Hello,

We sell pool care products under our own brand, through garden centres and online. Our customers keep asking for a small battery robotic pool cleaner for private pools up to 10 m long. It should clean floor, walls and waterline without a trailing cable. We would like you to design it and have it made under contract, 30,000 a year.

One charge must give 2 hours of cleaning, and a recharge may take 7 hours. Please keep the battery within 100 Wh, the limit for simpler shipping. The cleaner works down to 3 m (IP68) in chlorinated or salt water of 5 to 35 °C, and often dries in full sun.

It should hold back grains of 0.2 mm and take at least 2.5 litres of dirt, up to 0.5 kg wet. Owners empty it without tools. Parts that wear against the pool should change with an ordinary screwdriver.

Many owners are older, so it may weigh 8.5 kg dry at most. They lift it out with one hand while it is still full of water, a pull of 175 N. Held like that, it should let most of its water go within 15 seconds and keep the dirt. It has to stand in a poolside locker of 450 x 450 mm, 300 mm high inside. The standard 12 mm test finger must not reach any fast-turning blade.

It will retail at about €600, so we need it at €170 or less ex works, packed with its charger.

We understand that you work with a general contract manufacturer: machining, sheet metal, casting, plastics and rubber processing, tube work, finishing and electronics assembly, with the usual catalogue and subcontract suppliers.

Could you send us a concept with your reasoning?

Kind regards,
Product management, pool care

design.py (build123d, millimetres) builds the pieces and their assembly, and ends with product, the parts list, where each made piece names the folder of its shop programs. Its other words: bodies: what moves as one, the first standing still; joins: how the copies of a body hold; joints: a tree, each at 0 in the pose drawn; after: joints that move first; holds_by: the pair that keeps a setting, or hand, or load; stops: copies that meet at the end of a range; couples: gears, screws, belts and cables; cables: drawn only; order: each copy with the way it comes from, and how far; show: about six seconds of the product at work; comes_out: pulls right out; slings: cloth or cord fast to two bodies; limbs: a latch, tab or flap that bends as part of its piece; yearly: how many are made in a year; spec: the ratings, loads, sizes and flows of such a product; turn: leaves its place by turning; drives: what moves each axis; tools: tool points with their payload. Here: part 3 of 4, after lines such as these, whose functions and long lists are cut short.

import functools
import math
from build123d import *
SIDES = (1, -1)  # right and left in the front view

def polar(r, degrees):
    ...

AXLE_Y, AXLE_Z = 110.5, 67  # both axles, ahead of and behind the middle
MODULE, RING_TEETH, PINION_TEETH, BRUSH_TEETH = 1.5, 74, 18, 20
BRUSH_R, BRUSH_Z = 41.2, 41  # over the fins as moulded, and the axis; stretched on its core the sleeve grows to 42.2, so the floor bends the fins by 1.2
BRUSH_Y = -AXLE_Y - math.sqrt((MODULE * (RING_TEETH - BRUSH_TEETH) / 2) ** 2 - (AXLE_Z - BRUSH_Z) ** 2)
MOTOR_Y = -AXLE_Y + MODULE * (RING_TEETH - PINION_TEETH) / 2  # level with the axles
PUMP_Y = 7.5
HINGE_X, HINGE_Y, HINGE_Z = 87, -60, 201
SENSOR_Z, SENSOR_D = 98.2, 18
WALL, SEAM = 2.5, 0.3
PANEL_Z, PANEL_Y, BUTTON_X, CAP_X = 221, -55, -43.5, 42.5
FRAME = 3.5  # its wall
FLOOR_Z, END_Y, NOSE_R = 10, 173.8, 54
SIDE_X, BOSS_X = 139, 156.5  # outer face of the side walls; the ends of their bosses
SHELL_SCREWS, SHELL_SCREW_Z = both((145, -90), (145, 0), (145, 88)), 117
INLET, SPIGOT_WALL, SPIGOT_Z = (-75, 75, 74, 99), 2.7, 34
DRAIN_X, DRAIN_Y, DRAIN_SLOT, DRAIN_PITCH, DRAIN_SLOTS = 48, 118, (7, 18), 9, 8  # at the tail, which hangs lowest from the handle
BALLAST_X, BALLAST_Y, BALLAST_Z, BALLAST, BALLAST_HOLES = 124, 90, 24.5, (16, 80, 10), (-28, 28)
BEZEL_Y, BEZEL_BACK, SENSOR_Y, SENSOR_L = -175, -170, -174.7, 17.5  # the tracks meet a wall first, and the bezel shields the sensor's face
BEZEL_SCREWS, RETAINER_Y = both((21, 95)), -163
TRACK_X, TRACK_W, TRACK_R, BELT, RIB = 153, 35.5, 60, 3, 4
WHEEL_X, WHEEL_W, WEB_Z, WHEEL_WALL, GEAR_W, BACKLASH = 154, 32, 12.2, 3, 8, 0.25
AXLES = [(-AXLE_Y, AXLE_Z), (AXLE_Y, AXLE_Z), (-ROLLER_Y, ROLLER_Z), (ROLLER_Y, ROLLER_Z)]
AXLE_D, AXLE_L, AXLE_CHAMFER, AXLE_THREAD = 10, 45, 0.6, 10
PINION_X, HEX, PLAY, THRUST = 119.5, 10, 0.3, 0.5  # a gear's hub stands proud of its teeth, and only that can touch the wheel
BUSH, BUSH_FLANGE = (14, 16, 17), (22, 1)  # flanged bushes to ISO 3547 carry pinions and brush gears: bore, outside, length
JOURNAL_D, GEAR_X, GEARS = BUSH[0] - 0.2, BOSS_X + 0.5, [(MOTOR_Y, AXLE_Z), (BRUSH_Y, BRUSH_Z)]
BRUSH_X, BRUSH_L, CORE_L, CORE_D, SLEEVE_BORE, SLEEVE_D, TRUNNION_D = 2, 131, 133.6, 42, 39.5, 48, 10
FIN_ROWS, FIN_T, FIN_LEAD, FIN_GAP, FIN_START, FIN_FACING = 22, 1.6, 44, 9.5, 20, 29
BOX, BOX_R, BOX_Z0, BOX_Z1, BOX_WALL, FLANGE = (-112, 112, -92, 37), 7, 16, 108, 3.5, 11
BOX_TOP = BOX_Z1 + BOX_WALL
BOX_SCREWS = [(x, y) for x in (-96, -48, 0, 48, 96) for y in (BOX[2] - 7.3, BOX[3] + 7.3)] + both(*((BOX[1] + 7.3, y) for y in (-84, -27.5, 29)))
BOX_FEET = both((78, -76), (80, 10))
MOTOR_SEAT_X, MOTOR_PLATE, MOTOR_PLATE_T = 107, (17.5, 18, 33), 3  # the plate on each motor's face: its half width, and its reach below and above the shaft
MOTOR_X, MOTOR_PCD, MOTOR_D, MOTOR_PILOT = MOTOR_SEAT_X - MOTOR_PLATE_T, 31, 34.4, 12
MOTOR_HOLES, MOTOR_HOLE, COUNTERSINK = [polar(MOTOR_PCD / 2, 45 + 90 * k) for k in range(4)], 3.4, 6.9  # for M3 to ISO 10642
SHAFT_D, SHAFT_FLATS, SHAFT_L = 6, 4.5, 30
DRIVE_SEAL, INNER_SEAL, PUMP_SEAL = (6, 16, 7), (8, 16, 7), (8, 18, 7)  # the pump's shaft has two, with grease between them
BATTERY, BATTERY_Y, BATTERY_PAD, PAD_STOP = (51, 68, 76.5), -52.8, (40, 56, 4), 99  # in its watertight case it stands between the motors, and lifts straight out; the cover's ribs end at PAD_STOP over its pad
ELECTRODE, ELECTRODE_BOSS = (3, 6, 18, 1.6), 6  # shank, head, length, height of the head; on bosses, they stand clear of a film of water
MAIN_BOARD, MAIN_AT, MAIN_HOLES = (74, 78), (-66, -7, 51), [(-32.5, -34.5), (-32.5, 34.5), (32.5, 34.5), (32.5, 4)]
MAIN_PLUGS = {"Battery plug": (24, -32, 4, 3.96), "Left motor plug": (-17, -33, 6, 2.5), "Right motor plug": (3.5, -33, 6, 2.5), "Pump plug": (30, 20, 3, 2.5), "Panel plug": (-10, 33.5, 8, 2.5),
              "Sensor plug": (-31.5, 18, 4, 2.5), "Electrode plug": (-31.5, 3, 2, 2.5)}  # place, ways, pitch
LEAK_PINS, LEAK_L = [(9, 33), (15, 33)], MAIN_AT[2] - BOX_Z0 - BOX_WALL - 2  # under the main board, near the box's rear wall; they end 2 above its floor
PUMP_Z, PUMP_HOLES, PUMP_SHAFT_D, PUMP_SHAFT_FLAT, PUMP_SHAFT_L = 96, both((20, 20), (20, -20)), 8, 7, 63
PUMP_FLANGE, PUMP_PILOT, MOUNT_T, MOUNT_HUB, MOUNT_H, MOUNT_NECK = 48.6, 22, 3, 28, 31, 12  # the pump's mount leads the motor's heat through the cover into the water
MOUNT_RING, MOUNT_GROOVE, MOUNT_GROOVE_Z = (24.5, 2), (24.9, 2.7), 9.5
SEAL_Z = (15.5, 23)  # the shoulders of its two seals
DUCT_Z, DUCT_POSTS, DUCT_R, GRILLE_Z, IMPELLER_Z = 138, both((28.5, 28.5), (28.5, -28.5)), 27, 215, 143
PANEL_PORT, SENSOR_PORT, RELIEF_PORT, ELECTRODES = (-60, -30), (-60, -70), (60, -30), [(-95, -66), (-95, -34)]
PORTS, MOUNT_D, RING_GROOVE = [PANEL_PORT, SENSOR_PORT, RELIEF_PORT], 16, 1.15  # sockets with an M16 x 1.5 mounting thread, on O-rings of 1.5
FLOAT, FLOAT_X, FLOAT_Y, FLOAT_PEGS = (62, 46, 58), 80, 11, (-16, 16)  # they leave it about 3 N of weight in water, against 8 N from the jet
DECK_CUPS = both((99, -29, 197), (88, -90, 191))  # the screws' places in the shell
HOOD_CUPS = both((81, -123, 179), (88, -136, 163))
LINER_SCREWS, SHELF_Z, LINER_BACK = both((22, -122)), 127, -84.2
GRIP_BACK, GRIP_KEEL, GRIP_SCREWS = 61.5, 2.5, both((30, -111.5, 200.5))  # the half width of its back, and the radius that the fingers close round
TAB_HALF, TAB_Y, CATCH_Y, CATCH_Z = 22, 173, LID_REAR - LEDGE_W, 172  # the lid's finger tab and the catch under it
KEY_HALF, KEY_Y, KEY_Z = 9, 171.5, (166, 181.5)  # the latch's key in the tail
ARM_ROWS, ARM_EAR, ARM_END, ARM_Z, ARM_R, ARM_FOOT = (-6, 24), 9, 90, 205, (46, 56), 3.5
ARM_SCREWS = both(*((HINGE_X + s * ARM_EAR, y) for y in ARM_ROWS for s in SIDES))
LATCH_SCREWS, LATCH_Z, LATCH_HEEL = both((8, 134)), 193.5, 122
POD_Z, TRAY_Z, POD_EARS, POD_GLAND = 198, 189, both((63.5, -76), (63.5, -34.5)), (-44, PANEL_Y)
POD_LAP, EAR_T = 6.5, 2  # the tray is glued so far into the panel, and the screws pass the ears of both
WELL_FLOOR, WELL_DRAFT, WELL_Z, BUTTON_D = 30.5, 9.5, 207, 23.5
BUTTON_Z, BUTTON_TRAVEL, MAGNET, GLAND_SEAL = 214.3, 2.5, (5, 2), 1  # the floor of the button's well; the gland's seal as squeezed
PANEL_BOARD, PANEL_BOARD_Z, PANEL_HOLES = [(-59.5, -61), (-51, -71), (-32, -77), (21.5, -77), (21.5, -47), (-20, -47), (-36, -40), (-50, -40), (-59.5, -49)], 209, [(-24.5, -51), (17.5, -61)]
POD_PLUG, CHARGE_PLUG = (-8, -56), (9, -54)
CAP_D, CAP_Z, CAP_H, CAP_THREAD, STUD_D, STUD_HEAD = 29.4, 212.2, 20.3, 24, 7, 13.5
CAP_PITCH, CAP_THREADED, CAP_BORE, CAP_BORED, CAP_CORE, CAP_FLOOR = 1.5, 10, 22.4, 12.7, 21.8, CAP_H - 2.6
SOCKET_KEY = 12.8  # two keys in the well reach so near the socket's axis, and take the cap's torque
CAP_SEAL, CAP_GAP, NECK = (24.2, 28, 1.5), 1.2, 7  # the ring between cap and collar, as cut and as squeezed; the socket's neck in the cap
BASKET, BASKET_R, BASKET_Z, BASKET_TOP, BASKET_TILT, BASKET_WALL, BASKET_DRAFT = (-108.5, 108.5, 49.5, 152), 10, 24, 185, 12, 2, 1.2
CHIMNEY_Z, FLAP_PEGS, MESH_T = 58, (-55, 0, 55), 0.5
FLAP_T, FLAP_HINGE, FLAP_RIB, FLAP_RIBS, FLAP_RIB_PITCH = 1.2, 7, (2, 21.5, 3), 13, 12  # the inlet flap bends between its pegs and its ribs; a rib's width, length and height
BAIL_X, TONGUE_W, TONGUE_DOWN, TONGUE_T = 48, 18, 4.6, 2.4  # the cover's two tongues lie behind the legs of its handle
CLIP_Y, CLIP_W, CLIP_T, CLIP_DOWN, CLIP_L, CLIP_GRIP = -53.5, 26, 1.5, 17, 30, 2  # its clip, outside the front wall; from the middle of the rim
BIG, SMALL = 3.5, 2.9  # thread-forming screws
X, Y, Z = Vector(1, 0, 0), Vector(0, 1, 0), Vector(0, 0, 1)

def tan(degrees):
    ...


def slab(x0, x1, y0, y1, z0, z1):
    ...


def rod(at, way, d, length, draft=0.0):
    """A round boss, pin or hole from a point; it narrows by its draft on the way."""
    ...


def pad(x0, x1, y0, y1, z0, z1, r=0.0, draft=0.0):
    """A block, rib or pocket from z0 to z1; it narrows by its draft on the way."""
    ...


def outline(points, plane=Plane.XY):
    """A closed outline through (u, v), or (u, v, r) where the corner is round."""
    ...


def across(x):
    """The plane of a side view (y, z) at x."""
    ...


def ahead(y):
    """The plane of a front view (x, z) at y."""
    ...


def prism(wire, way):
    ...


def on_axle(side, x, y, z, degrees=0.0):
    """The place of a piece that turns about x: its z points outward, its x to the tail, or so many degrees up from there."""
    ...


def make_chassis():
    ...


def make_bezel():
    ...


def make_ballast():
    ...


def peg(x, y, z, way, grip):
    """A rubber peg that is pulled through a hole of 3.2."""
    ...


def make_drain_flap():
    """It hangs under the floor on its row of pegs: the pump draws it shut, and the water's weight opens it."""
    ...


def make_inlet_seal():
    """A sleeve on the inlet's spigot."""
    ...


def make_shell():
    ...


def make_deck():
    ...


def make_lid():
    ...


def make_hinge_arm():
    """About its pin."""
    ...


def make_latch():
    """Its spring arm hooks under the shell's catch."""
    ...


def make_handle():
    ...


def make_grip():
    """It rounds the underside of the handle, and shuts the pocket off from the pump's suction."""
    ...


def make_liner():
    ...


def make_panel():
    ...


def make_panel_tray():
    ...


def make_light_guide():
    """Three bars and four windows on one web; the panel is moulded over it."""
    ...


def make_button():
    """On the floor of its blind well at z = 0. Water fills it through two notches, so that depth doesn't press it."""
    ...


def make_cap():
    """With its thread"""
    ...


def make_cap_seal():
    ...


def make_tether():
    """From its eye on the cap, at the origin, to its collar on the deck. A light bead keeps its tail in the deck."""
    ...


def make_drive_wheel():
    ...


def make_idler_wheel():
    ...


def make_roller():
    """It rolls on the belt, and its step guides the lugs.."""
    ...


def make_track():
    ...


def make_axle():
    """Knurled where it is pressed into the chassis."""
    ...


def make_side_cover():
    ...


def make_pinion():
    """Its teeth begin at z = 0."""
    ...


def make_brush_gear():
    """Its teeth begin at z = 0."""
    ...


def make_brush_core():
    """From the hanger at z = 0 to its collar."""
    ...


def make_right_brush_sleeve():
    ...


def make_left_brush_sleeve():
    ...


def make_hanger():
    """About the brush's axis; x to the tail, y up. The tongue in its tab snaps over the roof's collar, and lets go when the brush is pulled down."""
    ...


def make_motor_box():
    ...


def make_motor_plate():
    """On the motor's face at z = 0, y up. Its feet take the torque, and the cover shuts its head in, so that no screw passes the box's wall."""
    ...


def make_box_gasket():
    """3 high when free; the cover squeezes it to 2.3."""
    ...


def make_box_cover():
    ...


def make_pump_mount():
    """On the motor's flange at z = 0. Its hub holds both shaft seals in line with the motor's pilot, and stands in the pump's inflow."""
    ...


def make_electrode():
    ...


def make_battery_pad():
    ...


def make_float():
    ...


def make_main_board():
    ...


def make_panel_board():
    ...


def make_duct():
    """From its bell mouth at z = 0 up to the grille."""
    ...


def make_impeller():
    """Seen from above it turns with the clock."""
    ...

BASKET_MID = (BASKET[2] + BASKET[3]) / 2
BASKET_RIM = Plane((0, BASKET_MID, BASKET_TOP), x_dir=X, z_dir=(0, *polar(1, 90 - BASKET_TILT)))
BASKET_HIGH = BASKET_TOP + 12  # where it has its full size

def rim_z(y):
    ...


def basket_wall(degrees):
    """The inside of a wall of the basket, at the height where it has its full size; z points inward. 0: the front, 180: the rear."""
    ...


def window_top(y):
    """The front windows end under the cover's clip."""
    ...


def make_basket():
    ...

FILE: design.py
def mesh_line(kind):
    """A mesh panel's outline, in the plane of the wall that carries it."""
    low = BASKET_Z + 7 - BASKET_HIGH
    if kind == "side":
        return [(-37.5, low, 2), (37.5, low, 2), *((u, rim_z(BASKET_MID + u) - 10 - BASKET_HIGH, 2) for u in (37.5, -37.5))]
    if kind == "cover":  # its lip locates it
        return [(x, y, 6) for x, y in ((-103.5, -45.6), (103.5, -45.6), (103.5, 45.6), (-103.5, 45.6))]
    high = window_top(BASKET[2 if kind == "front" else 3]) + 5 - BASKET_HIGH
    return [(-94, low, 2), (94, low, 2), (94, high, 2), (-94, high, 2)]


def mesh_places():
    """The four panels in the basket's walls."""
    sunk_in = Pos(0, 0, -MESH_T)
    return [("front", Location(basket_wall(0)) * sunk_in), ("rear", Location(basket_wall(180)) * sunk_in), ("side", Location(basket_wall(90)) * Rot(180, 0, 0)), ("side", Location(basket_wall(270)) * sunk_in)]


def mesh(kind):
    with BuildPart() as panel:  # woven polypropylene, 180 micron; drawn as a plain sheet
        with BuildSketch():
            add(Face(outline(mesh_line(kind))))
        extrude(amount=MESH_T)
    return panel.part


def make_front_mesh():
    return mesh("front")


def make_rear_mesh():
    return mesh("rear")


def make_side_mesh():
    return mesh("side")


def make_cover_mesh():
    return mesh("cover")


def over_clip():
    """The window over the clip's barb; it lies on the basket's rim."""
    high, barb = CLIP_DOWN + BASKET_WALL + 1, CLIP_Y + 0.2 + CLIP_GRIP
    side = outline([(CLIP_Y, -CLIP_DOWN), (barb, -CLIP_DOWN), (barb + high * tan(3.3), high - CLIP_DOWN), (CLIP_Y - high * 0.01, high - CLIP_DOWN)], across(-CLIP_W))
    return prism(side, X * 2 * CLIP_W) & pad(-CLIP_W / 2, CLIP_W / 2, 2 * CLIP_Y, 0, -CLIP_DOWN, high, draft=-3.3)


def make_basket_cover():
    """On the basket's rim at z = 0. Its tongues hook into the rear wall, and its clip over the catch outside the front wall: the load on the handle draws the clip in, and 10 N on its tab frees it."""
    x, y = BASKET[1] - 0.3, (BASKET[3] - BASKET[2]) / 2
    with BuildPart() as cover:
        add([pad(-x, x, -y, y, 0, BASKET_WALL, BASKET_R), pad(-CLIP_W / 2 - 6, CLIP_W / 2 + 6, CLIP_Y - CLIP_T - 1.4, 0, 0, BASKET_WALL, 2)])
        add(pad(2.4 - x, x - 2.4, 2.6 - y, y - 3.4, 0, -5, 8, 3) - pad(4.2 - x, x - 4.2, 4.4 - y, y - 5.2, 1, -6, 6.2, -1))
        with BuildSketch():
            with GridLocations(BAIL_X, 44, 4, 2):
                RectangleRounded(42, 30, 3)
            RectangleRounded(2 * BAIL_X - 3, 9.6, 1)  # under the handle
        extrude(amount=BASKET_WALL, mode=Mode.SUBTRACT)
        u = BAIL_X
        bail = outline([(-u - 1.5, 2), (0.5 - u, 19, 6), (u - 0.5, 19, 6), (u + 1.5, 2), (u - 1.5, 2), (u - 2.3, 15, 3), (2.3 - u, 15, 3), (1.5 - u, 2)], ahead(-5))
        add(prism(bail, Y * 10) & pad(-60, 60, -4.2, 4.2, 0, 20, draft=3.3))
        add([pad(s * u - 0.8, s * u + 0.8, 3 - y, y - 3, BASKET_WALL, 11, draft=1) for s in SIDES] + [pad(-u, u, 3 - y, 4.6 - y, BASKET_WALL, 11, draft=1)])  # they lead the handle's load to tongues and clip
        tongue = [(y - 5.2, 0), (y - 3.5, 0), (y - 3.5, -TONGUE_DOWN), (y + 1.8, -TONGUE_DOWN - 0.06), (y + 3, -TONGUE_DOWN - 0.7), (y + 3, 0.6 - TONGUE_DOWN - TONGUE_T), (y + 1.8, -TONGUE_DOWN - TONGUE_T), (y - 5.1, -TONGUE_DOWN - TONGUE_T)]
        add([prism(outline(tongue, across(s * u - TONGUE_W / 2)), X * TONGUE_W) & pad(s * u - TONGUE_W / 2, s * u + TONGUE_W / 2, 0, 2 * y, 0, -10, draft=0.6) for s in SIDES])
        barb, outside = CLIP_Y + 0.2 + CLIP_GRIP, CLIP_Y - CLIP_T
        add(over_clip(), mode=Mode.SUBTRACT)
        clip = [(outside - 0.35, 0), (CLIP_Y - 0.17, 0), (CLIP_Y, -CLIP_DOWN), (barb, -CLIP_DOWN), (barb, -CLIP_DOWN - 0.6), (CLIP_Y + 0.4, -CLIP_DOWN - 4.5), (CLIP_Y + 0.3, -CLIP_L), (outside, -CLIP_L)]
        root = CLIP_W / 2 + CLIP_DOWN * tan(3.3)  # its sides lean as the window's do
        add(prism(outline(clip, across(-CLIP_W)), X * 2 * CLIP_W) & pad(-root, root, -2 * y, 0, 0, -CLIP_L, draft=3.3))
    return cover.part


def make_inlet_flap():
    """Silicone of 50 Shore A. It hinges on its row of pegs, at y = 0, and lies on the chimney; its ribs bridge the opening, and bear the hull's water when the cleaner is lifted out."""
    wide, long, high = FLAP_RIB
    with BuildPart() as flap:
        with BuildSketch():
            with Locations((0, 12.5)):
                RectangleRounded(INLET[1] - INLET[0] + 8, 33, 6)
        extrude(amount=FLAP_T)
        with BuildSketch(Plane.XY.offset(FLAP_T)):
            with Locations((0, FLAP_HINGE + long / 2)), GridLocations(FLAP_RIB_PITCH, 0, FLAP_RIBS, 1):
                RectangleRounded(wide, long, 0.6)
        extrude(amount=high, taper=1)
        add([peg(x, 0, 0, -Z, BASKET_WALL) for x in FLAP_PEGS])
    return flap.part


# ---------------------------------------------------------------- bought parts
def turned(points):
    with BuildPart() as part:
        with BuildSketch(Plane.XZ):
            Polygon(*points, align=None)
        revolve(axis=Axis.Z)
    return part.part


def make_tapping_screw(d, length):
    return turned([(0, -length), (0.1 * d, -length), (d / 2, 0.8 * d - length), (d / 2, 0), (0.945 * d, 0), (0.945 * d, 0.48 * d), (0.63 * d, 0.83 * d), (0, 0.83 * d)])


def make_pan_screw(d, length):
    head, high = 2 * d, 0.775 * d
    return turned([(0, -length), (0.38 * d, -length), (d / 2, 0.12 * d - length), (d / 2, 0), (head / 2, 0), (head / 2, 0.45 * high), (0.3 * head, high), (0, high)])


def make_countersunk_screw(d, length):
    return turned([(0, -length), (0.4 * d, -length), (d / 2, 0.1 * d - length), (d / 2, -0.62 * d), (1.12 * d, 0), (0, 0)])


def make_bush():
    """Under its flange at z = 0."""
    (bore, outside, length), (flange, thick) = BUSH, BUSH_FLANGE
    return turned([(bore / 2, thick - length), (outside / 2 - 0.4, thick - length), (outside / 2, thick - length + 0.8), (outside / 2, 0), (flange / 2, 0), (flange / 2, thick), (bore / 2 + 0.4, thick), (bore / 2, thick - 0.4)])


def make_dowel(d, length):
    return turned([(0, 0), (0.4 * d, 0), (d / 2, 0.1 * d), (d / 2, length - 0.1 * d), (0.4 * d, length), (0, length)])


def make_washer(bore, outside, thickness):
    return turned([(bore / 2, 0), (outside / 2, 0), (outside / 2, thickness), (bore / 2, thickness)])


def make_magnet():
    r, high = MAGNET[0] / 2, MAGNET[1]
    return turned([(0, 0), (r - 0.15, 0), (r, 0.2), (r, high - 0.2), (r - 0.15, high), (0, high)])


def make_leak_pin():
    """Its collar lies under the main board, at z = 0."""
    return turned([(0, -LEAK_L), (0.45, -LEAK_L), (0.75, 0.3 - LEAK_L), (0.75, -0.8), (1.3, -0.8), (1.3, 0), (0.75, 0), (0.75, 2.4), (0, 2.4)])


def make_lip_seal(bore, outside, high):
    """With the press allowance of its rubber jacket."""
    r0, r1 = bore / 2, outside / 2 + 0.1
    return turned([(r0 + 0.5, 0), (r1 - 0.4, 0), (r1, 0.4), (r1, high), (r1 - 1.3, high), (r1 - 1.5, 1.6), (r0 + 1.8, 1.6), (r0 + 1.8, high - 1), (r0 + 0.6, high - 1), (r0, high - 2.2), (r0, high - 3), (r0 + 0.5, high - 4.5)])


def make_lock_nut(d, flats, high):
    with BuildPart() as nut:
        with BuildSketch():
            RegularPolygon(flats / 2, 6, major_radius=False)
            Circle(d / 2, mode=Mode.SUBTRACT)
        extrude(amount=high)
    return nut.part


def make_gland():
    with BuildPart() as gland:
        add(turned([(0, -8), (6, -8), (6, 5.5), (8.35, 5.5), (8.35, 16), (6, 22), (0, 22)]))
        with BuildSketch():
            RegularPolygon(7.5, 6, major_radius=False)
        extrude(amount=3.5)
        Hole(2.6)
    return gland.part


def make_gearmotor():
    """Its face at z = 0: gearhead, motor and encoder."""
    pilot_r, r = MOTOR_PILOT / 2, MOTOR_D / 2
    with BuildPart() as case:
        add(turned([(3.05, 6.5), (pilot_r - 0.5, 6.5), (pilot_r, 6), (pilot_r, 0), (18.5, 0), (18.5, -27), (r, -27), (r, -68), (15, -68), (15, -77), (0, -77), (0, -12), (3.05, -12)]))
        with Locations(*MOTOR_HOLES):
            Hole(1.5, 7)
    return case.part


def make_gearmotor_shaft():
    """Its flats run out in ramps, so that the seal's lip slides over them."""
    flat, start = SHAFT_FLATS / 2, PINION_X - MOTOR_X
    with BuildPart() as shaft:
        add(rod((0, 0, -11.9), Z, SHAFT_D, SHAFT_L + 11.9))
        chamfer(shaft.edges().sort_by(Axis.Z)[-1], 0.6)
        add([prism(outline([(s * flat, start), (s * flat, SHAFT_L), (s * 4, SHAFT_L), (s * 4, start - 3)], ahead(-4)), Y * 8) for s in SIDES], mode=Mode.SUBTRACT)
    return shaft.part


def make_pump_motor():
    """Its flange's face at z = 0."""
    with BuildPart() as case:
        add(turned([(4.05, 3), (PUMP_PILOT / 2 - 0.02, 3), (PUMP_PILOT / 2 - 0.02, 0), (24, 0), (24, -49), (21, -52), (0, -52), (0, -46), (15.5, -46), (15.5, -6), (4.05, -6)]))
        with BuildSketch():
            RectangleRounded(PUMP_FLANGE, PUMP_FLANGE, 4)
            Circle(11, mode=Mode.SUBTRACT)
            with Locations(*PUMP_HOLES):
                Circle(2, mode=Mode.SUBTRACT)
        extrude(amount=-3)
    return case.part


def make_pump_rotor():
    with BuildPart() as rotor:
        r = PUMP_SHAFT_D / 2
        add(turned([(0, -45.9), (15, -45.9), (15, -6.1), (r, -6.1), (r, PUMP_SHAFT_L - 0.4), (r - 0.4, PUMP_SHAFT_L), (2, PUMP_SHAFT_L), (2, PUMP_SHAFT_L - 10), (0, PUMP_SHAFT_L - 10)]))
        add(slab(PUMP_SHAFT_FLAT - r, 5, -5, 5, IMPELLER_Z - PUMP_Z, PUMP_SHAFT_L), mode=Mode.SUBTRACT)
    return rotor.part


def make_battery():
    with BuildPart() as pack:
        Box(*BATTERY, align=(Align.CENTER, Align.CENTER, Align.MIN))
        fillet(pack.edges().filter_by(Axis.Z), 6)
    return pack.part


def make_desiccant():
    with BuildPart() as bag:
        Box(30, 34, 7, align=(Align.CENTER, Align.CENTER, Align.MIN))
        fillet(bag.edges().filter_by(Axis.Y), 3)
    return bag.part


def make_sensor():
    """Its face at z = 0; its collar is shut in between bezel and chassis."""
    r, collar = SENSOR_D / 2, RETAINER_Y - SENSOR_Y
    return turned([(0, 0), (r - 0.4, 0), (r, -0.4), (r, 3 - collar), (r + 2, 3 - collar), (r + 2, 0.25 - collar), (r, 0.25 - collar), (r, -SENSOR_L), (0, -SENSOR_L)])


SOCKET_H, SOCKET_COLLAR = CAP_Z + NECK - WELL_Z, CAP_Z - CAP_GAP - WELL_Z
PORT_FLANGE, PORT_H, PORT_TAIL, ELBOW_Z, ELBOW_L, PANEL_ELBOW = 4, 14, 10, 25, 30, -45  # M12 connectors to IEC 61076-2-101


def make_socket():
    """On the floor of its well at z = 0: M16 below, a ribbed collar, and the cap's thread round two contact pins."""
    r, neck = MOUNT_D / 2, CAP_THREAD / 2
    with BuildPart() as socket:
        add(turned([(0, -9), (r, -9), (r, 0), (9.6, 0), (9.6, RING_GROOVE), (11.8, RING_GROOVE), (11.8, 0), (14.2, 0), (14.2, SOCKET_COLLAR), (neck, SOCKET_COLLAR), (neck, SOCKET_H), (8.5, SOCKET_H), (8.5, 3), (0, 3)]))
        add([rod((*polar(14.9, 18 * k), 0), Z, 2.6, SOCKET_COLLAR) for k in range(20)], mode=Mode.SUBTRACT)
        add([slab(-1.6, 1.6, s * (SOCKET_KEY - 0.2), s * 15, 0, 2.8) for s in SIDES], mode=Mode.SUBTRACT)  # keyways
        add([rod((x, 0, 3), Z, 2, 7) for x in (3.5, -3.5)] + [slab(-1, 1, 7.3, 9, 3, SOCKET_H - 1)])  # contacts and key
    return socket.part


def gland_foot():
    """The flange and the M16 shank of a fitting in the box's cover, the flange's face at z = 0."""
    with BuildPart() as foot:
        with BuildSketch():
            RegularPolygon(11, 6, major_radius=False)
        extrude(amount=PORT_FLANGE)
        add(rod((0, 0, 0), Z, MOUNT_D + 4.4, RING_GROOVE), mode=Mode.SUBTRACT)
        add(rod((0, 0, -PORT_TAIL), Z, MOUNT_D, PORT_TAIL + PORT_FLANGE))
    return foot.part


def make_port():
    """An M12 panel connector."""
    with BuildPart() as port:
        add([gland_foot(), rod((0, 0, 0), Z, 12, PORT_H)])
    return port.part


def make_relief_valve():
    """It lets the gas of a failing cell out, and takes the leak tester's hose."""
    with BuildPart() as valve:
        add([gland_foot(), rod((0, 0, PORT_FLANGE), Z, 18, 8)])
    return valve.part


def make_elbow():
    """The angled M12 plug on it; its cable leaves toward +x."""
    with BuildPart() as elbow:
        add(turned([(6, PORT_FLANGE + 2), (7.25, PORT_FLANGE + 2), (7.25, 18), (6, 18), (6, ELBOW_Z + 5), (5, ELBOW_Z + 6), (0, ELBOW_Z + 6), (0, PORT_H), (6, PORT_H)]))
        add(rod((0, 0, ELBOW_Z), X, 10.5, ELBOW_L, 2))
    return elbow.part


def make_o_ring(bore, cord=1.5):
    with BuildPart() as ring:
        Torus((bore + cord) / 2, cord / 2)
    return ring.part


PLUG_H = 10


def make_plug(ways, pitch=2.5):
    """A keyed header with its plug in it."""
    with BuildPart() as plug:
        half = (ways - 1) * pitch / 2
        add([slab(-half - min(pitch, 2.5), half + min(pitch, 2.5), -2.6, 2.6, 0, 7), slab(-half - 1.6, half + 1.6, -2, 2, 7, PLUG_H)])
    return plug.part


# ---------------------------------------------------------------- assembly
def screwed(at, way):
    """The place of a screw whose head bears at a point and whose shank points that way."""
    return Location(Plane(at, z_dir=-way))


FACING = 180 - FIN_FACING
BRUSH_WAY = math.degrees(math.atan2(BRUSH_Z - AXLE_Z, BRUSH_Y + AXLE_Y))  # from the front axle
RING_GAP = round(BRUSH_WAY * RING_TEETH / 360) * 360 / RING_TEETH
MESHED = [BRUSH_WAY + ((RING_GAP - BRUSH_WAY) * RING_TEETH + 360 * k) / BRUSH_TEETH for k in range(BRUSH_TEETH)]  # a tooth stands in the ring's nearest gap
BRUSH_TURN = min(MESHED, key=lambda degrees: abs((degrees - FACING + 30) % 60 - 30))  # and the hexagon in the core
BOARD_TOP = MAIN_AT[2] + 1.6


def plug_at(name, up=0.0):
    x, y, *_ = MAIN_PLUGS[name]
    return MAIN_AT[0] + x, MAIN_AT[1] + y, BOARD_TOP + up


if __name__ == "__main__":
    big, small, long = make_tapping_screw(BIG, 13), make_tapping_screw(SMALL, 9.5), make_tapping_screw(BIG, 19)
    m3, m4, dowel, bush, motor_plate = make_countersunk_screw(3, 8), make_pan_screw(4, 10), make_dowel(4, 20), make_bush(), make_motor_plate()
    track, drive_wheel, idler_wheel, axle, side_cover = make_track(), make_drive_wheel(), make_idler_wheel(), make_axle(), make_side_cover()
    pinion, brush_gear, brush_core, gearmotor, shaft = make_pinion(), make_brush_gear(), make_brush_core(), make_gearmotor(), make_gearmotor_shaft()
    drive_seal, ballast, drain_flap, foam_float = make_lip_seal(*DRIVE_SEAL), make_ballast(), make_drain_flap(), make_float()
    roller, hinge_arm, side_mesh, electrode, motor_plug = make_roller(), make_hinge_arm(), make_side_mesh(), make_electrode(), make_plug(6)
    port_ring, socket_nut, leak_pin = make_o_ring(MOUNT_D), make_lock_nut(MOUNT_D, 20, 4), make_leak_pin()
    upside_down, walls = Rot(180, 0, 0), [place for _, place in mesh_places()]
    assembly = Compound(children=[
        Location() * make_chassis(),  # Chassis-1
        Location() * make_shell(),  # Shell-1

        Location() * make_deck(),  # Deck-1
        Location() * make_handle(),  # Handle-1
        Location() * make_grip(),  # Handle grip-1
        Location() * make_liner(),  # Handle liner-1
        Location() * make_bezel(),  # Sensor bezel-1
        Location(Plane((0, SENSOR_Y, SENSOR_Z), z_dir=-Y)) * make_sensor(),  # Ultrasonic sensor-1
        *[screwed((x, RETAINER_Y + FRAME, z), -Y) * small for x, z in BEZEL_SCREWS],  # Bezel screw
        *[screwed((x, y, SHELL_SCREW_Z), Z) * big for x, y in SHELL_SCREWS],  # Shell screw
        *[screwed((x, y, z - WALL), Z) * big for x, y, z in DECK_CUPS],  # Deck screw
        *[screwed((x, y, z - WALL), Z) * big for x, y, z in HOOD_CUPS],  # Handle screw
        *[screwed((x, y, SHELF_Z - WALL), Z) * big for x, y in LINER_SCREWS],  # Liner screw
        *[screwed(at, Z) * small for at in GRIP_SCREWS],  # Grip screw
        *[Pos(s * BALLAST_X, BALLAST_Y, BALLAST_Z) * ballast for s in SIDES],  # Ballast
        *[screwed((s * BALLAST_X, BALLAST_Y + y, BALLAST_Z + BALLAST[2]), -Z) * long for s in SIDES for y in BALLAST_HOLES],  # Ballast screw
        *[Pos(s * DRAIN_X, DRAIN_Y, FLOOR_Z) * drain_flap for s in SIDES],  # Drain flap
        Location() * make_inlet_seal(),  # Inlet seal-1
        Location() * make_lid(),  # Lid-1
        *[on_axle(1, s * HINGE_X, HINGE_Y, HINGE_Z) * hinge_arm for s in SIDES],  # Hinge arm
        *[on_axle(1, s * HINGE_X - 10, HINGE_Y, HINGE_Z) * dowel for s in SIDES],  # Hinge pin
        *[screwed((x, y, ARM_Z - ARM_FOOT), Z) * small for x, y in ARM_SCREWS],  # Hinge screw
        Location() * make_latch(),  # Latch-1
        *[screwed((x, y, LATCH_Z - WALL), Z) * small for x, y in LATCH_SCREWS],  # Latch screw
        Location() * make_panel(),  # Panel-1
        Location() * make_panel_tray(),  # Panel tray-1
        Location() * make_light_guide(),  # Light guide-1
        Pos(BUTTON_X, PANEL_Y, BUTTON_Z) * make_button(),  # Button-1
        Pos(BUTTON_X, PANEL_Y, BUTTON_Z + BUTTON_TRAVEL) * make_magnet(),  # Button magnet-1
        Pos(0, 0, PANEL_BOARD_Z) * make_panel_board(),  # Panel board-1
        *[screwed((x, y, PANEL_BOARD_Z), Z) * small for x, y in PANEL_HOLES],  # Panel board screw
        Pos(*POD_PLUG, PANEL_BOARD_Z) * upside_down * make_plug(8, 2),  # Pod plug-1
        Pos(*CHARGE_PLUG, PANEL_BOARD_Z) * upside_down * make_plug(2, 2),  # Charge plug-1
        *[screwed((x, y, POD_Z - EAR_T), Z) * big for x, y in POD_EARS],  # Panel screw
        Pos(CAP_X, PANEL_Y, WELL_Z) * make_socket(),  # Charging socket-1
        Pos(CAP_X, PANEL_Y, WELL_Z + RING_GROOVE / 2) * make_o_ring(20),  # Socket O-ring-1
        *[Pos(*at) * socket_nut for at in [(CAP_X, PANEL_Y, WELL_Z - 6), *((x, y, BOX_Z1 - 4) for x, y in PORTS)]],  # Socket nut
        Pos(*POD_GLAND, TRAY_Z - GLAND_SEAL) * upside_down * make_gland(),  # Cable gland-1
        Pos(*POD_GLAND, TRAY_Z - GLAND_SEAL - 0.1) * make_washer(12, 15, GLAND_SEAL + 0.2),  # Gland seal-1
        Pos(*POD_GLAND, TRAY_Z + 2) * make_lock_nut(12, 16, 4),  # Gland nut-1
        Pos(CAP_X, PANEL_Y, CAP_Z) * make_cap(),  # Charging cap-1
        Pos(CAP_X, PANEL_Y, CAP_Z - CAP_GAP) * make_cap_seal(),  # Cap seal-1
        Pos(CAP_X, PANEL_Y, CAP_Z + CAP_H) * make_tether(),  # Tether-1
        *[on_axle(s, TRACK_X, 0, AXLE_Z) * track for s in SIDES],  # Track
        *[on_axle(s, WHEEL_X, -AXLE_Y, AXLE_Z) * drive_wheel for s in SIDES],  # Drive wheel
        *[on_axle(s, WHEEL_X, AXLE_Y, AXLE_Z) * idler_wheel for s in SIDES],  # Idler wheel
        *[on_axle(s, WHEEL_X, y, z) * roller for y, z in AXLES[2:] for s in SIDES],  # Road roller
        *[on_axle(s, SIDE_X, y, z) * axle for y, z in AXLES for s in SIDES],  # Stub axle
        *[on_axle(s, SIDE_X + AXLE_L, 0, AXLE_Z, 90 - 90 * s) * side_cover for s in SIDES],  # Side cover
        *[screwed((s * (SIDE_X + AXLE_L + WALL), y, z), -X * s) * m4 for y, z in AXLES for s in SIDES],  # Axle screw, nylon patch lock
        *[on_axle(s, BOSS_X - BUSH_FLANGE[1], y, z) * bush for y, z in GEARS for s in SIDES],  # Gear bush
        *[on_axle(s, GEAR_X, MOTOR_Y, AXLE_Z) * pinion for s in SIDES],  # Pinion
        *[on_axle(s, GEAR_X, BRUSH_Y, BRUSH_Z, BRUSH_TURN) * brush_gear for s in SIDES],  # Brush gear
        *[on_axle(s, BRUSH_X, BRUSH_Y, BRUSH_Z, FACING) * brush_core for s in SIDES],  # Brush core
        on_axle(1, BRUSH_X, BRUSH_Y, BRUSH_Z, FACING) * make_right_brush_sleeve(),  # Right brush sleeve-1
        on_axle(-1, BRUSH_X, BRUSH_Y, BRUSH_Z, FACING) * make_left_brush_sleeve(),  # Left brush sleeve-1
        on_axle(1, 0, BRUSH_Y, BRUSH_Z) * make_hanger(),  # Brush hanger-1
        Location() * make_motor_box(),  # Motor box-1
        *[screwed((x, y, BOX_Z0 - WALL), Z) * big for x, y in BOX_FEET],  # Box foot screw
        *[on_axle(s, MOTOR_X, MOTOR_Y, AXLE_Z) * gearmotor for s in SIDES],  # Gearmotor
        *[on_axle(s, MOTOR_X, MOTOR_Y, AXLE_Z) * shaft for s in SIDES],  # Gearmotor shaft
        *[on_axle(s, MOTOR_X, MOTOR_Y, AXLE_Z, 90 - 90 * s) * motor_plate for s in SIDES],  # Motor plate
        *[screwed((s * (MOTOR_SEAT_X - (COUNTERSINK - 6.72) / 2), MOTOR_Y + u, AXLE_Z + v), -X * s) * m3 for s in SIDES for u, v in MOTOR_HOLES],  # Motor screw, nylon patch lock
        *[on_axle(s, MOTOR_SEAT_X + 4, MOTOR_Y, AXLE_Z) * drive_seal for s in SIDES],  # Drive shaft seal
        Pos(0, BATTERY_Y, BOX_Z0 + BOX_WALL) * make_battery(),  # Battery-1
        Pos(0, BATTERY_Y, BOX_Z0 + BOX_WALL + BATTERY[2]) * make_battery_pad(),  # Battery pad-1
        Pos(*MAIN_AT) * make_main_board(),  # Main board-1
        *[Pos(MAIN_AT[0] + x, MAIN_AT[1] + y, MAIN_AT[2]) * leak_pin for x, y in LEAK_PINS],  # Leak pin
        *[screwed((MAIN_AT[0] + x, MAIN_AT[1] + y, BOARD_TOP), -Z) * small for x, y in MAIN_HOLES],  # Main board screw
        Pos(*plug_at("Battery plug")) * make_plug(4, 3.96),  # Battery plug-1
        *[Pos(*plug_at(name)) * motor_plug for name in ("Right motor plug", "Left motor plug")],  # Motor plug
        Pos(*plug_at("Pump plug")) * Rot(0, 0, 90) * make_plug(3),  # Pump plug-1
        Pos(*plug_at("Panel plug")) * make_plug(8),  # Panel plug-1
        Pos(*plug_at("Sensor plug")) * Rot(0, 0, 90) * make_plug(4),  # Sensor plug-1
        Pos(*plug_at("Electrode plug")) * Rot(0, 0, 90) * make_plug(2),  # Electrode plug-1
        Pos(59.5, 8, BOX_Z0 + BOX_WALL) * make_desiccant(),  # Desiccant bag-1
        Pos(0, 0, BOX_Z1 - 2.65) * make_box_gasket(),  # Box gasket-1
        Location() * make_box_cover(),  # Box cover-1
        *[screwed((x, y, BOX_TOP), -Z) * big for x, y in BOX_SCREWS],  # Box cover screw
        *[Pos(x, y, BOX_TOP + RING_GROOVE / 2) * port_ring for x, y in PORTS],  # Connector O-ring
        Pos(*PANEL_PORT, BOX_TOP) * make_port(),  # Panel connector-1
        Pos(*SENSOR_PORT, BOX_TOP) * make_port(),  # Sensor connector-1
        Pos(*RELIEF_PORT, BOX_TOP) * make_relief_valve(),  # Relief valve-1
        Pos(*PANEL_PORT, BOX_TOP) * Rot(0, 0, PANEL_ELBOW) * make_elbow(),  # Panel cable plug-1
        Pos(*SENSOR_PORT, BOX_TOP) * Rot(0, 0, 270) * make_elbow(),  # Sensor cable plug-1
        *[Pos(x, y, BOX_TOP + ELECTRODE_BOSS) * electrode for x, y in ELECTRODES],  # Water electrode
        Pos(0, PUMP_Y, PUMP_Z) * make_pump_motor(),  # Pump motor-1
        Pos(0, PUMP_Y, PUMP_Z) * make_pump_rotor(),  # Pump rotor-1
        Pos(0, PUMP_Y, PUMP_Z) * make_pump_mount(),  # Pump mount-1
        Pos(0, PUMP_Y, PUMP_Z + MOUNT_GROOVE_Z) * make_o_ring(*MOUNT_RING),  # Mount O-ring-1
        *[screwed((x, PUMP_Y + y, PUMP_Z - 3), Z) * big for x, y in PUMP_HOLES],  # Pump screw
        Pos(0, PUMP_Y, PUMP_Z + SEAL_Z[0]) * make_lip_seal(*INNER_SEAL),  # Inner pump seal-1
        Pos(0, PUMP_Y, PUMP_Z + SEAL_Z[1]) * make_lip_seal(*PUMP_SEAL),  # Outer pump seal-1
        Pos(0, PUMP_Y, IMPELLER_Z) * make_impeller(),  # Impeller-1
        screwed((0, PUMP_Y, PUMP_Z + PUMP_SHAFT_L + 3), -Z) * m4,  # Impeller screw, thread lock-1
        Pos(0, PUMP_Y, DUCT_Z) * make_duct(),  # Pump duct-1
        *[screwed((x, PUMP_Y + y, DUCT_Z + 2.5), -Z) * big for x, y in DUCT_POSTS],  # Duct screw
        *[Pos(s * FLOAT_X, FLOAT_Y, BOX_TOP) * foam_float for s in SIDES],  # Float
        Location() * make_basket(),  # Basket-1
        walls[0] * make_front_mesh(),  # Front filter mesh-1
        walls[1] * make_rear_mesh(),  # Rear filter mesh-1
        *[place * side_mesh for place in walls[2:]],  # Side filter mesh
        Pos(0, INLET[2] + 1, CHIMNEY_Z) * make_inlet_flap(),  # Inlet flap-1
        Location(BASKET_RIM) * make_basket_cover(),  # Basket cover-1
        Location(BASKET_RIM) * Pos(0, 0, -MESH_T) * make_cover_mesh(),  # Cover filter mesh-1
    ])


# ---------------------------------------------------------------- product
def each(name, count):
    return [f"{name}-{k + 1}" for k in range(count)]


def made(folder, material, finish, **more):
    return {"folder": folder, "material": material, "finish": finish, **more}


def unit(name, material, finish, grams, **more):
    return {"bought": name, "material": material, "finish": finish, "grams": grams, **more}


def stainless(size):
    return {"bought": size, "material": "stainless steel 316", "finish": "stainless steel"}


def thread(male, d, pitch, start, end):
    return {"male": male, "d": d, "pitch": pitch, "from": list(start), "to": list(end)}


def put(copies, way, travel):
    return {"put": [copies] if isinstance(copies, str) else copies, "from": list(way), "travel": travel}


def cable(d, finish, *points):
    return {"d": d, "finish": finish, "through": [["frame", [*at], [*way]] for at, way in points]}


def axle_joint(name, side, y, z):
    return {"name": name, "type": "hinge", "on": "frame", "moves": name, "at": [side * (WHEEL_X + WEB_Z), y, z], "axis": [1, 0, 0]}


DARK, DARKER, LIGHT, BLACK, NATURAL = "#3a3d40 plastic", "#2b2d30 plastic", "#c6cacf plastic", "#1b1c1e plastic", "#e9e7df plastic"
UP, DOWN, FORE, AFT, RIGHT, LEFT = (0, 0, 1), (0, 0, -1), (0, -1, 0), (0, 1, 0), (1, 0, 0), (-1, 0, 0)
HANDS = [(1, "right", 1), (2, "left", -1)]  # the copy's number, its name, its side
LID_OPEN, LATCH_FREE, CLIP_FREE, BASKET_OUT = 92, -5.5, -9, 200
GEARMOTOR = "DC gear motor 37 mm, central shaft with two flats, 22 V 8 W, 56:1, 100 rpm, 0.6 N m, with Hall encoder and suppression capacitors"
PUMP_MOTOR = "brushless pump motor 48 mm, 22 V 30 W, 2800 rpm, 0.1 N m, two 608 ball bearings"
PLUGS = ["Battery plug-1", *each("Motor plug", 2), "Pump plug-1", "Panel plug-1", "Sensor plug-1", "Electrode plug-1"]
MESHES = ["Front filter mesh-1", "Rear filter mesh-1", *each("Side filter mesh", 2)]
MOTOR_SCREWS, WAYS = each("Motor screw, nylon patch lock", 8), (("Panel", 8), ("Sensor", 4))
PORT_END, ELBOW_END = BOX_TOP - PORT_TAIL, BOX_TOP + ELBOW_Z

product = {
    "name": "BWT myPOOL Quick battery robotic pool cleaner",
    "yearly": 30000,
    "pieces": {
        "Chassis": made("chassis", "ASA", DARKER),
        "Shell": made("shell", "ASA", DARKER),
        "Deck": made("deck", "ASA", DARK),
        "Lid": made("lid", "ASA", DARK),
        "Handle": made("handle", "ASA", DARK),
        "Handle grip": made("handle_grip", "ASA", DARK),
        "Handle liner": made("handle_liner", "ASA", DARK),
        "Sensor bezel": made("sensor_bezel", "ASA", DARKER),
        "Side cover": made("side_cover", "ASA", DARKER),
        "Hinge arm": made("hinge_arm", "acetal (POM)", BLACK),
        "Latch": made("latch", "acetal (POM)", BLACK),
        "Panel": made("panel", "PC", BLACK),
        "Panel tray": made("panel_tray", "PC", BLACK),
        "Light guide": made("light_guide", "PC", "#e8ecef plastic"),
        "Button": made("button", "TPE", "#9bd31c plastic"),
        "Charging cap": made("charging_cap", "ASA", DARK, threads=[thread(False, CAP_THREAD, CAP_PITCH, (0, 0, 0), (0, 0, CAP_THREADED))]),
        "Cap seal": made("cap_seal", "rubber EPDM", "black rubber"),
        "Tether": made("tether", "TPU", DARKER),
        "Track": made("track", "TPU", LIGHT),
        "Drive wheel": made("drive_wheel", "acetal (POM)", DARK),
        "Idler wheel": made("idler_wheel", "acetal (POM)", DARK),
        "Road roller": made("road_roller", "acetal (POM)", DARK),
        "Stub axle": made("stub_axle", "stainless steel 316", "stainless steel", threads=[thread(False, 4, 0.7, (0, 0, AXLE_L), (0, 0, AXLE_L - AXLE_THREAD))]),
        "Pinion": made("pinion", "acetal (POM)", NATURAL),
        "Brush gear": made("brush_gear", "acetal (POM)", BLACK),
        "Brush core": made("brush_core", "ASA", DARK),
        "Right brush sleeve": made("right_brush_sleeve", "TPE", LIGHT),
        "Left brush sleeve": made("left_brush_sleeve", "TPE", LIGHT),
        "Brush hanger": made("brush_hanger", "acetal (POM)", BLACK),
        "Ballast": made("ballast", "stainless steel 316", "stainless steel"),
        "Drain flap": made("drain_flap", "silicone", "#8a8e92 plastic"),
        "Inlet seal": made("inlet_seal", "rubber EPDM", "black rubber"),
        "Motor box": made("motor_box", "PC-ABS", "#5d6166 plastic"),
        "Box cover": made("box_cover", "PC-ABS", "#5d6166 plastic"),
        "Box gasket": made("box_gasket", "silicone", "#c8551e plastic"),
        "Water electrode": made("water_electrode", "stainless steel 316", "stainless steel"),
        "Motor plate": made("motor_plate", "galvanised steel DX51D", "zinc steel"),
        "Pump mount": made("pump_mount", "aluminium 6061-T6", "aluminium"),  # anodised all over
        "Battery pad": made("battery_pad", "foam", BLACK),
        "Main board": made("main_board", "FR4", "green"),
        "Panel board": made("panel_board", "FR4", "green"),
        "Impeller": made("impeller", "PP-GF30", BLACK),
        "Pump duct": made("pump_duct", "ASA", DARK),
        "Float": made("float", "foam", "#f0f0ec plastic"),
        "Basket": made("basket", "PP", "#8a8e92 plastic"),
        "Basket cover": made("basket_cover", "PP", "#8a8e92 plastic"),
        "Front filter mesh": made("front_filter_mesh", "PP", "#f0f0ec plastic"),
        "Rear filter mesh": made("rear_filter_mesh", "PP", "#f0f0ec plastic"),
        "Side filter mesh": made("side_filter_mesh", "PP", "#f0f0ec plastic"),
        "Cover filter mesh": made("cover_filter_mesh", "PP", "#f0f0ec plastic"),
        "Inlet flap": made("inlet_flap", "silicone", "#8a8e92 plastic"),
        "Gearmotor": unit(GEARMOTOR, "steel", "zinc steel", 310, threads=[thread(False, 3, 0.5, (*at, 0), (*at, -7)) for at in MOTOR_HOLES]),
        "Gearmotor shaft": unit(GEARMOTOR, "stainless steel 316", "stainless steel", 10),
        "Pump motor": unit(PUMP_MOTOR, "aluminium 6061-T6", "aluminium", 300),
        "Pump rotor": unit(PUMP_MOTOR, "stainless steel 316", "stainless steel", 220, threads=[thread(False, 4, 0.7, (0, 0, PUMP_SHAFT_L), (0, 0, PUMP_SHAFT_L - 10))]),
        "Battery": unit("lithium-ion battery pack 22.2 V 4.5 Ah, six 21700 cells with protection board and thermistor, in a welded case with gas vent and potted lead, IP68 at 3 m", "PC-ABS", "#2a5fb0 plastic", 565),
        "Leak pin": unit("tinned steel solder pin 1.5 mm with collar, 32 mm long", "steel", "zinc steel", 0.5),
        "Ultrasonic sensor": unit("potted underwater ultrasonic ranging sensor 18 mm, 3.3 V, UART, IP68", "PBT-GF30", "#27425a plastic", 14),
        "Charging socket": unit("sealed two-pole charging socket M16 with two keyways, 30 V 2 A, IP68", "PBT-GF30", DARK, 16,
                                threads=[thread(True, MOUNT_D, 1.5, (0, 0, -1.5), (0, 0, -9)), thread(True, CAP_THREAD, CAP_PITCH, (0, 0, CAP_Z - WELL_Z), (0, 0, SOCKET_H))]),
        "Socket O-ring": {"bought": "ORING 20x1.5", "material": "rubber EPDM"},
        "Socket nut": unit("lock nut M16x1.5", "PA6", BLACK, 1, threads=[thread(False, MOUNT_D, 1.5, (0, 0, 0), (0, 0, 4))]),
        **{f"{name} connector": unit(f"M12 panel connector, {ways} ways, 2 A, M16x1.5 mounting, potted on its leads, IP68", "stainless steel 316", "stainless steel", 22,
                                     threads=[thread(True, MOUNT_D, 1.5, (0, 0, -1.5), (0, 0, -PORT_TAIL)), thread(True, 12, 1, (0, 0, PORT_FLANGE + 1), (0, 0, PORT_H))]) for name, ways in WAYS},
        **{f"{name} cable plug": unit(f"M12 angled plug, {ways} ways, 2 A, moulded on its cable, IP68", "PVC", BLACK, 14, threads=[thread(False, 12, 1, (0, 0, PORT_FLANGE + 2), (0, 0, PORT_H))]) for name, ways in WAYS},
        "Connector O-ring": {"bought": "ORING 16x1.5", "material": "rubber EPDM"},
        "Button magnet": unit("neodymium magnet 5x2, N42, sealed in epoxy", "steel", BLACK, 0.3),  # NdFeB, entered as steel
        "Mount O-ring": {"bought": "ORING 24.5x2", "material": "rubber EPDM"},
        "Relief valve": unit("pressure relief valve M16x1.5 for battery housings, opens outward at 0.3 bar, with test port, IP68", "PBT-GF30", BLACK, 8, threads=[thread(True, MOUNT_D, 1.5, (0, 0, -1.5), (0, 0, -PORT_TAIL))]),
        "Gear bush": unit("flanged plain bush 14x16x17, UHMW polyethylene, for use under water", "HDPE", NATURAL, 1),
        "Cable gland": {"bought": "GLAND M12"},
        "Gland seal": unit("flat seal 12x15x1.2 for a gland M12", "rubber EPDM", "black rubber", 0.1),
        "Gland nut": unit("gland lock nut M12x1.5", "PA6", BLACK, 1, threads=[thread(False, 12, 1.5, (0, 0, 0), (0, 0, 4))]),
        "Drive shaft seal": unit("radial shaft seal 6x16x7, FKM, stainless spring", "rubber FKM", "black rubber", 2),
        "Inner pump seal": unit("radial shaft seal 8x16x7, FKM, stainless spring", "rubber FKM", "black rubber", 2),
        "Outer pump seal": unit("radial shaft seal 8x18x7, FKM, stainless spring", "rubber FKM", "black rubber", 2),
        "Desiccant bag": unit("silica gel bag 5 g", "paper", NATURAL, 5),
        # Each header is one piece with its plug; only the header is soldered
        "Battery plug": unit("JST VH header and plug, 4 ways, 10 A", "PA6", NATURAL, 2),
        **{name: unit(f"JST XH header and plug, {ways} ways, 3 A", "PA6", NATURAL, 1) for name, ways in (("Motor plug", 6), ("Pump plug", 3), ("Panel plug", 8), ("Sensor plug", 4), ("Electrode plug", 2))},
        **{name: unit(f"JST PH header and plug, {ways} ways, 2 A", "PA6", NATURAL, 1) for name, ways in (("Pod plug", 8), ("Charge plug", 2))},
        **{f"{name} screw": stainless("TAPPING 3.5x13") for name in ("Shell", "Deck", "Panel", "Handle", "Liner", "Box foot", "Box cover", "Pump", "Duct")},
        **{f"{name} screw": stainless("TAPPING 2.9x9.5") for name in ("Bezel", "Grip", "Hinge", "Latch", "Panel board", "Main board")},
        "Ballast screw": stainless("TAPPING 3.5x19"),
        "Motor screw, nylon patch lock": stainless("ISO10642 M3x8"),
        "Axle screw, nylon patch lock": stainless("ISO7045 M4x10"),
        "Impeller screw, thread lock": stainless("ISO7045 M4x10"),
        "Hinge pin": stainless("ISO2338 4x20"),
    },
    "bodies": {
        "frame": ["Chassis-1"],
        **{f"{hand} drive wheel": [f"Drive wheel-{n}"] for n, hand, _ in HANDS},
        **{f"{hand} idler": [f"Idler wheel-{n}"] for n, hand, _ in HANDS},
        **{f"{hand} {end} roller": [f"Road roller-{n + 2 * k}"] for n, hand, _ in HANDS for k, end in enumerate(("front", "rear"))},
        **{f"{hand} pinion": [f"Pinion-{n}", f"Gearmotor shaft-{n}"] for n, hand, _ in HANDS},
        **{f"{hand} brush": [f"Brush core-{n}", f"Brush gear-{n}", f"{hand.title()} brush sleeve-1"] for n, hand, _ in HANDS},
        "impeller": ["Impeller-1", "Pump rotor-1", "Impeller screw, thread lock-1"],
        "lid": ["Lid-1", "Latch-1", *each("Hinge arm", 2), *each("Hinge pin", 2), *each("Hinge screw", 8), *each("Latch screw", 2)],
        "basket": ["Basket-1", "Basket cover-1", "Cover filter mesh-1", "Inlet flap-1", *MESHES],
        "cap": ["Charging cap-1"],
    },
    "joins": [
        *([axle, "Chassis-1", "press"] for axle in each("Stub axle", 8) + each("Gear bush", 4)),
        *([f"{piece}-{n}", host, "press"] for piece, host in (("Drive shaft seal", "Motor box-1"), ("Float", "Box cover-1")) for n in (1, 2)),
        ["Inner pump seal-1", "Pump mount-1", "press"], ["Outer pump seal-1", "Pump mount-1", "press"],
        *([f"Hinge pin-{n}", f"Hinge arm-{n}", "press"] for n in (1, 2)),  # the ends of its seat in the shell keep it in
        *([f"{hand.title()} brush sleeve-1", f"Brush core-{n}", "press"] for n, hand, _ in HANDS),
        *([flap, "Chassis-1", "snap"] for flap in each("Drain flap", 2)),
        ["Inlet flap-1", "Basket-1", "snap"], ["Basket cover-1", "Basket-1", "snap"], ["Tether-1", "Deck-1", "snap"], ["Brush hanger-1", "Chassis-1", "snap"],
        *(["Basket-1", panel, "overmould"] for panel in MESHES),
        ["Cover filter mesh-1", "Basket cover-1", "weld"],
        ["Panel tray-1", "Panel-1", "glue"], ["Panel-1", "Light guide-1", "overmould"],  # polyurethane seals the lap, so the panel is changed as one unit
        *([plug, "Main board-1", "solder"] for plug in PLUGS + each("Leak pin", 2)),
        ["Pod plug-1", "Panel board-1", "solder"], ["Charge plug-1", "Panel board-1", "solder"],
        *([pin, "Box cover-1", "glue"] for pin in each("Water electrode", 2)),  # potted in epoxy; the crimp sockets of their leads are left out
        ["Desiccant bag-1", "Motor box-1", "glue"], ["Battery pad-1", "Battery-1", "glue"], ["Cap seal-1", "Charging socket-1", "glue"],  # adhesive tape
        ["Inlet seal-1", "Chassis-1", "glue"], ["Button magnet-1", "Button-1", "glue"], ["Button-1", "Panel-1", "glue"],
    ],
    "joints": [
        *(axle_joint(f"{hand} {name}", s, *at) for _, hand, s in HANDS for name, at in zip(("drive wheel", "idler", "front roller", "rear roller", "pinion", "brush"), [*AXLES, (MOTOR_Y, AXLE_Z), (BRUSH_Y, BRUSH_Z)])),
        {"name": "impeller", "type": "hinge", "on": "frame", "moves": "impeller", "at": [0, PUMP_Y, IMPELLER_Z], "axis": list(DOWN)},
        {"name": "lid", "type": "hinge", "on": "frame", "moves": "lid", "at": [0, HINGE_Y, HINGE_Z], "axis": list(RIGHT), "range": [0, LID_OPEN], "after": {"latch": LATCH_FREE}, "holds_by": ["Latch-1", "Shell-1"]},
        {"name": "basket", "type": "slide", "on": "frame", "moves": "basket", "at": [0, BASKET_MID, BASKET_Z], "axis": list(UP), "range": [0, BASKET_OUT], "comes_out": True, "holds_by": "hand", "after": {"latch": LATCH_FREE, "lid": LID_OPEN}},
        {"name": "cap", "type": "screw", "on": "frame", "moves": "cap", "at": [CAP_X, PANEL_Y, CAP_Z], "axis": list(UP), "pitch": CAP_PITCH, "range": [0, 1800], "comes_out": True},
    ],
    "stops": [{"joint": "lid", "at": LID_OPEN, "between": ["Hinge arm-1", "Deck-1"]}],
    "limbs": [
        {"name": "latch", "of": "Latch-1", "box": [[-13, 153, KEY_Z[0] - 1], [13, KEY_Y + 1, LATCH_Z - 4.2]], "at": [0, CATCH_Y - 0.9, LATCH_Z - 4.2], "axis": list(RIGHT), "range": [LATCH_FREE, 0]},
        {"name": "inlet flap", "of": "Inlet flap-1", "box": [[-80, 4, -0.1], [80, 30, FLAP_T + FLAP_RIB[2] + 0.1]], "at": [0, INLET[2] + 5, CHIMNEY_Z + 0.6], "axis": list(RIGHT), "range": [0, 70]},
        {"name": "cover clip", "of": "Basket cover-1", "box": [[-CLIP_W / 2 - 2, CLIP_Y - 3, -CLIP_L - 1], [CLIP_W / 2 + 2, CLIP_Y + 3, -0.5]], "at": list(BASKET_RIM.from_local_coords(Vector(0, CLIP_Y - CLIP_T - 0.35, -0.5))),
         "axis": list(RIGHT), "range": [CLIP_FREE, 0], "after": {"latch": LATCH_FREE, "lid": LID_OPEN, "basket": BASKET_OUT}},  # it is opened with the basket lifted out
    ],
    "slings": [["Tether-1", "frame", "cap"]],
    "couples": [couple for n, hand, _ in HANDS for couple in (
        {"follows": f"{hand} pinion", "drive": f"{hand} drive wheel", "ratio": RING_TEETH / PINION_TEETH, "between": [f"Pinion-{n}", f"Drive wheel-{n}"]},
        {"follows": f"{hand} brush", "drive": f"{hand} drive wheel", "ratio": RING_TEETH / BRUSH_TEETH, "between": [f"Brush gear-{n}", f"Drive wheel-{n}"]},
        *({"follows": f"{hand} {name}", "drive": f"{hand} drive wheel", "between": [copy, f"Drive wheel-{n}"], "belt": f"Track-{n}"}
          for name, copy in (("idler", f"Idler wheel-{n}"), ("front roller", f"Road roller-{n}"), ("rear roller", f"Road roller-{n + 2}"))))],
    "drives": [
        *({"joint": f"{hand} drive wheel", "by": [f"Gearmotor-{n}", f"Gearmotor shaft-{n}"], "rated": 2, "peak": 4.5, "speed": 146} for n, hand, _ in HANDS),
        {"joint": "impeller", "by": ["Pump motor-1", "Pump rotor-1"], "rated": 0.1, "peak": 0.15, "speed": 16800},
    ],
    "tools": [{"on": "Basket-1", "at": [0, BASKET_MID + 25, BASKET_Z + BASKET_WALL], "payload_kg": 0.5}],  # wet debris
    # Rails. Battery, 22.2 V, 1.9 A mean and 5 A peak: its lead, with the thermistor and the charge line, goes to the main board's fuse, reverse-polarity switch and main switch.
    #   From there: an H-bridge for each gearmotor (0.3 A mean, 0.5 A rated, limited to 1.15 A; six cores with its Hall encoder) and a three-phase bridge for the pump (37 W in: 1.65 A, 2.5 A peak; 19 W on the floor; three cores).
    # 3.3 V, 0.6 A, from a step-down converter that two diodes feed from the main switch or from the charger: controller, tilt sensor, gyroscope, encoders, leak pins, water electrodes (two wires), ultrasonic sensor (four cores through an M12 connector)
    #   and the panel board with its radio and lamps (eight cores through an M12 connector and a gland).
    # Standby, 3.3 V, under 10 uA, from a regulator ahead of the main switch: only the button's Hall switch. The button or the charger closes the main switch, the controller holds it,
    #   and lets it go at the next press, at the end of a run, when the pack is low or when the leak pins are wet; that cuts all drives.
    # Charge, 25.2 V, 1 A, from the socket through the panel board and its cable to the main board: fuse, blocking diode, and a switch that the controller opens outside 0 to 45 C and when the leak pins are wet. Outside the box the line is dead without the charger.
    "cables": [
        cable(3.5, "black rubber", ((-BATTERY[0] / 2, -34, 76), LEFT), (plug_at("Battery plug", PLUG_H), DOWN)),
        cable(3, "black rubber", ((31, MOTOR_Y + 15, AXLE_Z), AFT), ((31, -30, 54), (0, 1, -1)), ((18, -12, 39), LEFT), ((-12, -12, 39), LEFT), ((-25, -14, 53), UP), ((-42, -24, 76), (-1, -0.7, 0.2)), (plug_at("Right motor plug", PLUG_H), DOWN)),
        cable(3, "black rubber", ((-31, MOTOR_Y + 10.6, AXLE_Z + 10.6), (0, 1, 1)), ((-33, -46, 84), (-0.3, 1, 0.1)), ((-48, -37, 84), LEFT), ((-68, -40, 81), (-1, 0, -0.3)), (plug_at("Left motor plug", PLUG_H), DOWN)),
        # what hangs on the box's cover is long enough for it to stand on edge beside the box; the loops lie over the main board, clear of the gasket
        cable(3, "black rubber", ((-23.4, 2, 72), LEFT), ((-50, -8, 72), (-1, -0.4, 0)), ((-76, -14, 72), LEFT), ((-90, 0, 72), AFT), ((-76, 14, 73), RIGHT), ((-52, 13, 76), RIGHT), (plug_at("Pump plug", PLUG_H), DOWN)),
        *(cable(1.2, "blue plastic", ((x, y, BOX_TOP + ELECTRODE_BOSS - ELECTRODE[2]), DOWN), ((x - 4 + 2 * k, y + 8, 88 + 2 * k), AFT), ((-101, 12, 92 - 2 * k), AFT), ((-88, 27, 92 - 2 * k), RIGHT), ((-52, 27, 92 - 2 * k), RIGHT),
                ((-44, 19, 92 - 2 * k), FORE), ((-54, 9, 92 - 2 * k), LEFT), ((-88, -4, 90 - 2 * k), LEFT), (Vector(plug_at("Electrode plug", PLUG_H)) + Y * (1.25 - 2.5 * k), DOWN)) for k, (x, y) in enumerate(ELECTRODES)),
        cable(3, "black rubber", ((*SENSOR_PORT, PORT_END), DOWN), ((-60, -59, 91), AFT), ((-60, -48, 91), AFT), ((-73, -36, 90), (-1, 0.6, 0)), ((-84, -22, 86), AFT), ((-70, -8, 86), RIGHT), ((-50, -6, 86), RIGHT), ((-38, 6, 86), AFT),
              ((-52, 18, 86), LEFT), ((-82, 11, 80), (-1, 0, -0.3)), (plug_at("Sensor plug", PLUG_H), DOWN)),
        cable(4, "black rubber", ((*PANEL_PORT, PORT_END), DOWN), ((-60, -18, 87), (0, 1, -0.5)), ((-46, -2, 80), RIGHT), ((-32, 12, 81), AFT), ((-46, 26.5, 81), LEFT), ((-61, 26.5, 80), (-1, 0, -0.1)), (plug_at("Panel plug", PLUG_H), DOWN)),
        cable(4, "black rubber", ((0, SENSOR_Y + SENSOR_L, SENSOR_Z), AFT), ((-11, -143, 101), (-1, 0.8, 0.3)), ((-46, -124, 118), (-0.8, 0.6, 0.9)), ((SENSOR_PORT[0], SENSOR_PORT[1] - ELBOW_L, ELBOW_END), AFT)),
        # 0.4 m long, so that the shell can lie beside the chassis while it is plugged; the loop lies under the panel, ahead of the pump's guard
        cable(5, "black rubber", ((*POD_GLAND, TRAY_Z + 7), DOWN), ((*POD_GLAND, TRAY_Z - 23), DOWN), ((-24, -55, 148), RIGHT), ((50, -50, 148), RIGHT), ((86, -50, 140), (1, 0, -0.3)), ((104, -68, 130), FORE), ((84, -90, 120), LEFT),
              ((50, -90, 118), LEFT), ((22, -90, 120), LEFT), ((-12, -78, 132), (-1, 1, 0.3)), (Vector(*PANEL_PORT, ELBOW_END) + Vector(polar(ELBOW_L, PANEL_ELBOW)), (*polar(-1, PANEL_ELBOW), 0))),
        # its eight cores, side by side from the gland to their plug
        cable(1.1, "grey plastic", ((*POD_GLAND, TRAY_Z + 7), UP), ((POD_GLAND[0] + 6, PANEL_Y, 202), RIGHT), ((-25, POD_PLUG[1], 197), (1, 0, -0.6)), ((POD_PLUG[0] - 6, POD_PLUG[1], 193), RIGHT), ((*POD_PLUG, PANEL_BOARD_Z - PLUG_H), UP)),
        *(cable(1.5, colour, ((CAP_X, PANEL_Y - 1 + s, WELL_Z - 9), DOWN), ((CAP_X - 5.5, PANEL_Y - 1 + s, 192.6), LEFT), ((CHARGE_PLUG[0] + 6, CHARGE_PLUG[1] + s, 192.6), LEFT), ((CHARGE_PLUG[0] + s, CHARGE_PLUG[1] + s, PANEL_BOARD_Z - PLUG_H), UP))
          for s, colour in ((1, "red plastic"), (-1, "black plastic"))),
    ],
    "order": [
        {"group": "main board", "steps": [{"put": ["Main board-1"]}, put(PLUGS, UP, 15), put(each("Leak pin", 2), DOWN, 40)]},
        {"group": "battery", "steps": [{"put": ["Battery-1"]}, put("Battery pad-1", UP, 10)]},
        *({"group": f"{hand} gearmotor", "steps": [{"put": [f"Gearmotor-{n}", f"Gearmotor shaft-{n}"]}, put(f"Motor plate-{n}", (s, 0, 0), 35), put(MOTOR_SCREWS[4 * n - 4:4 * n], (s, 0, 0), 35)]} for n, hand, s in HANDS),
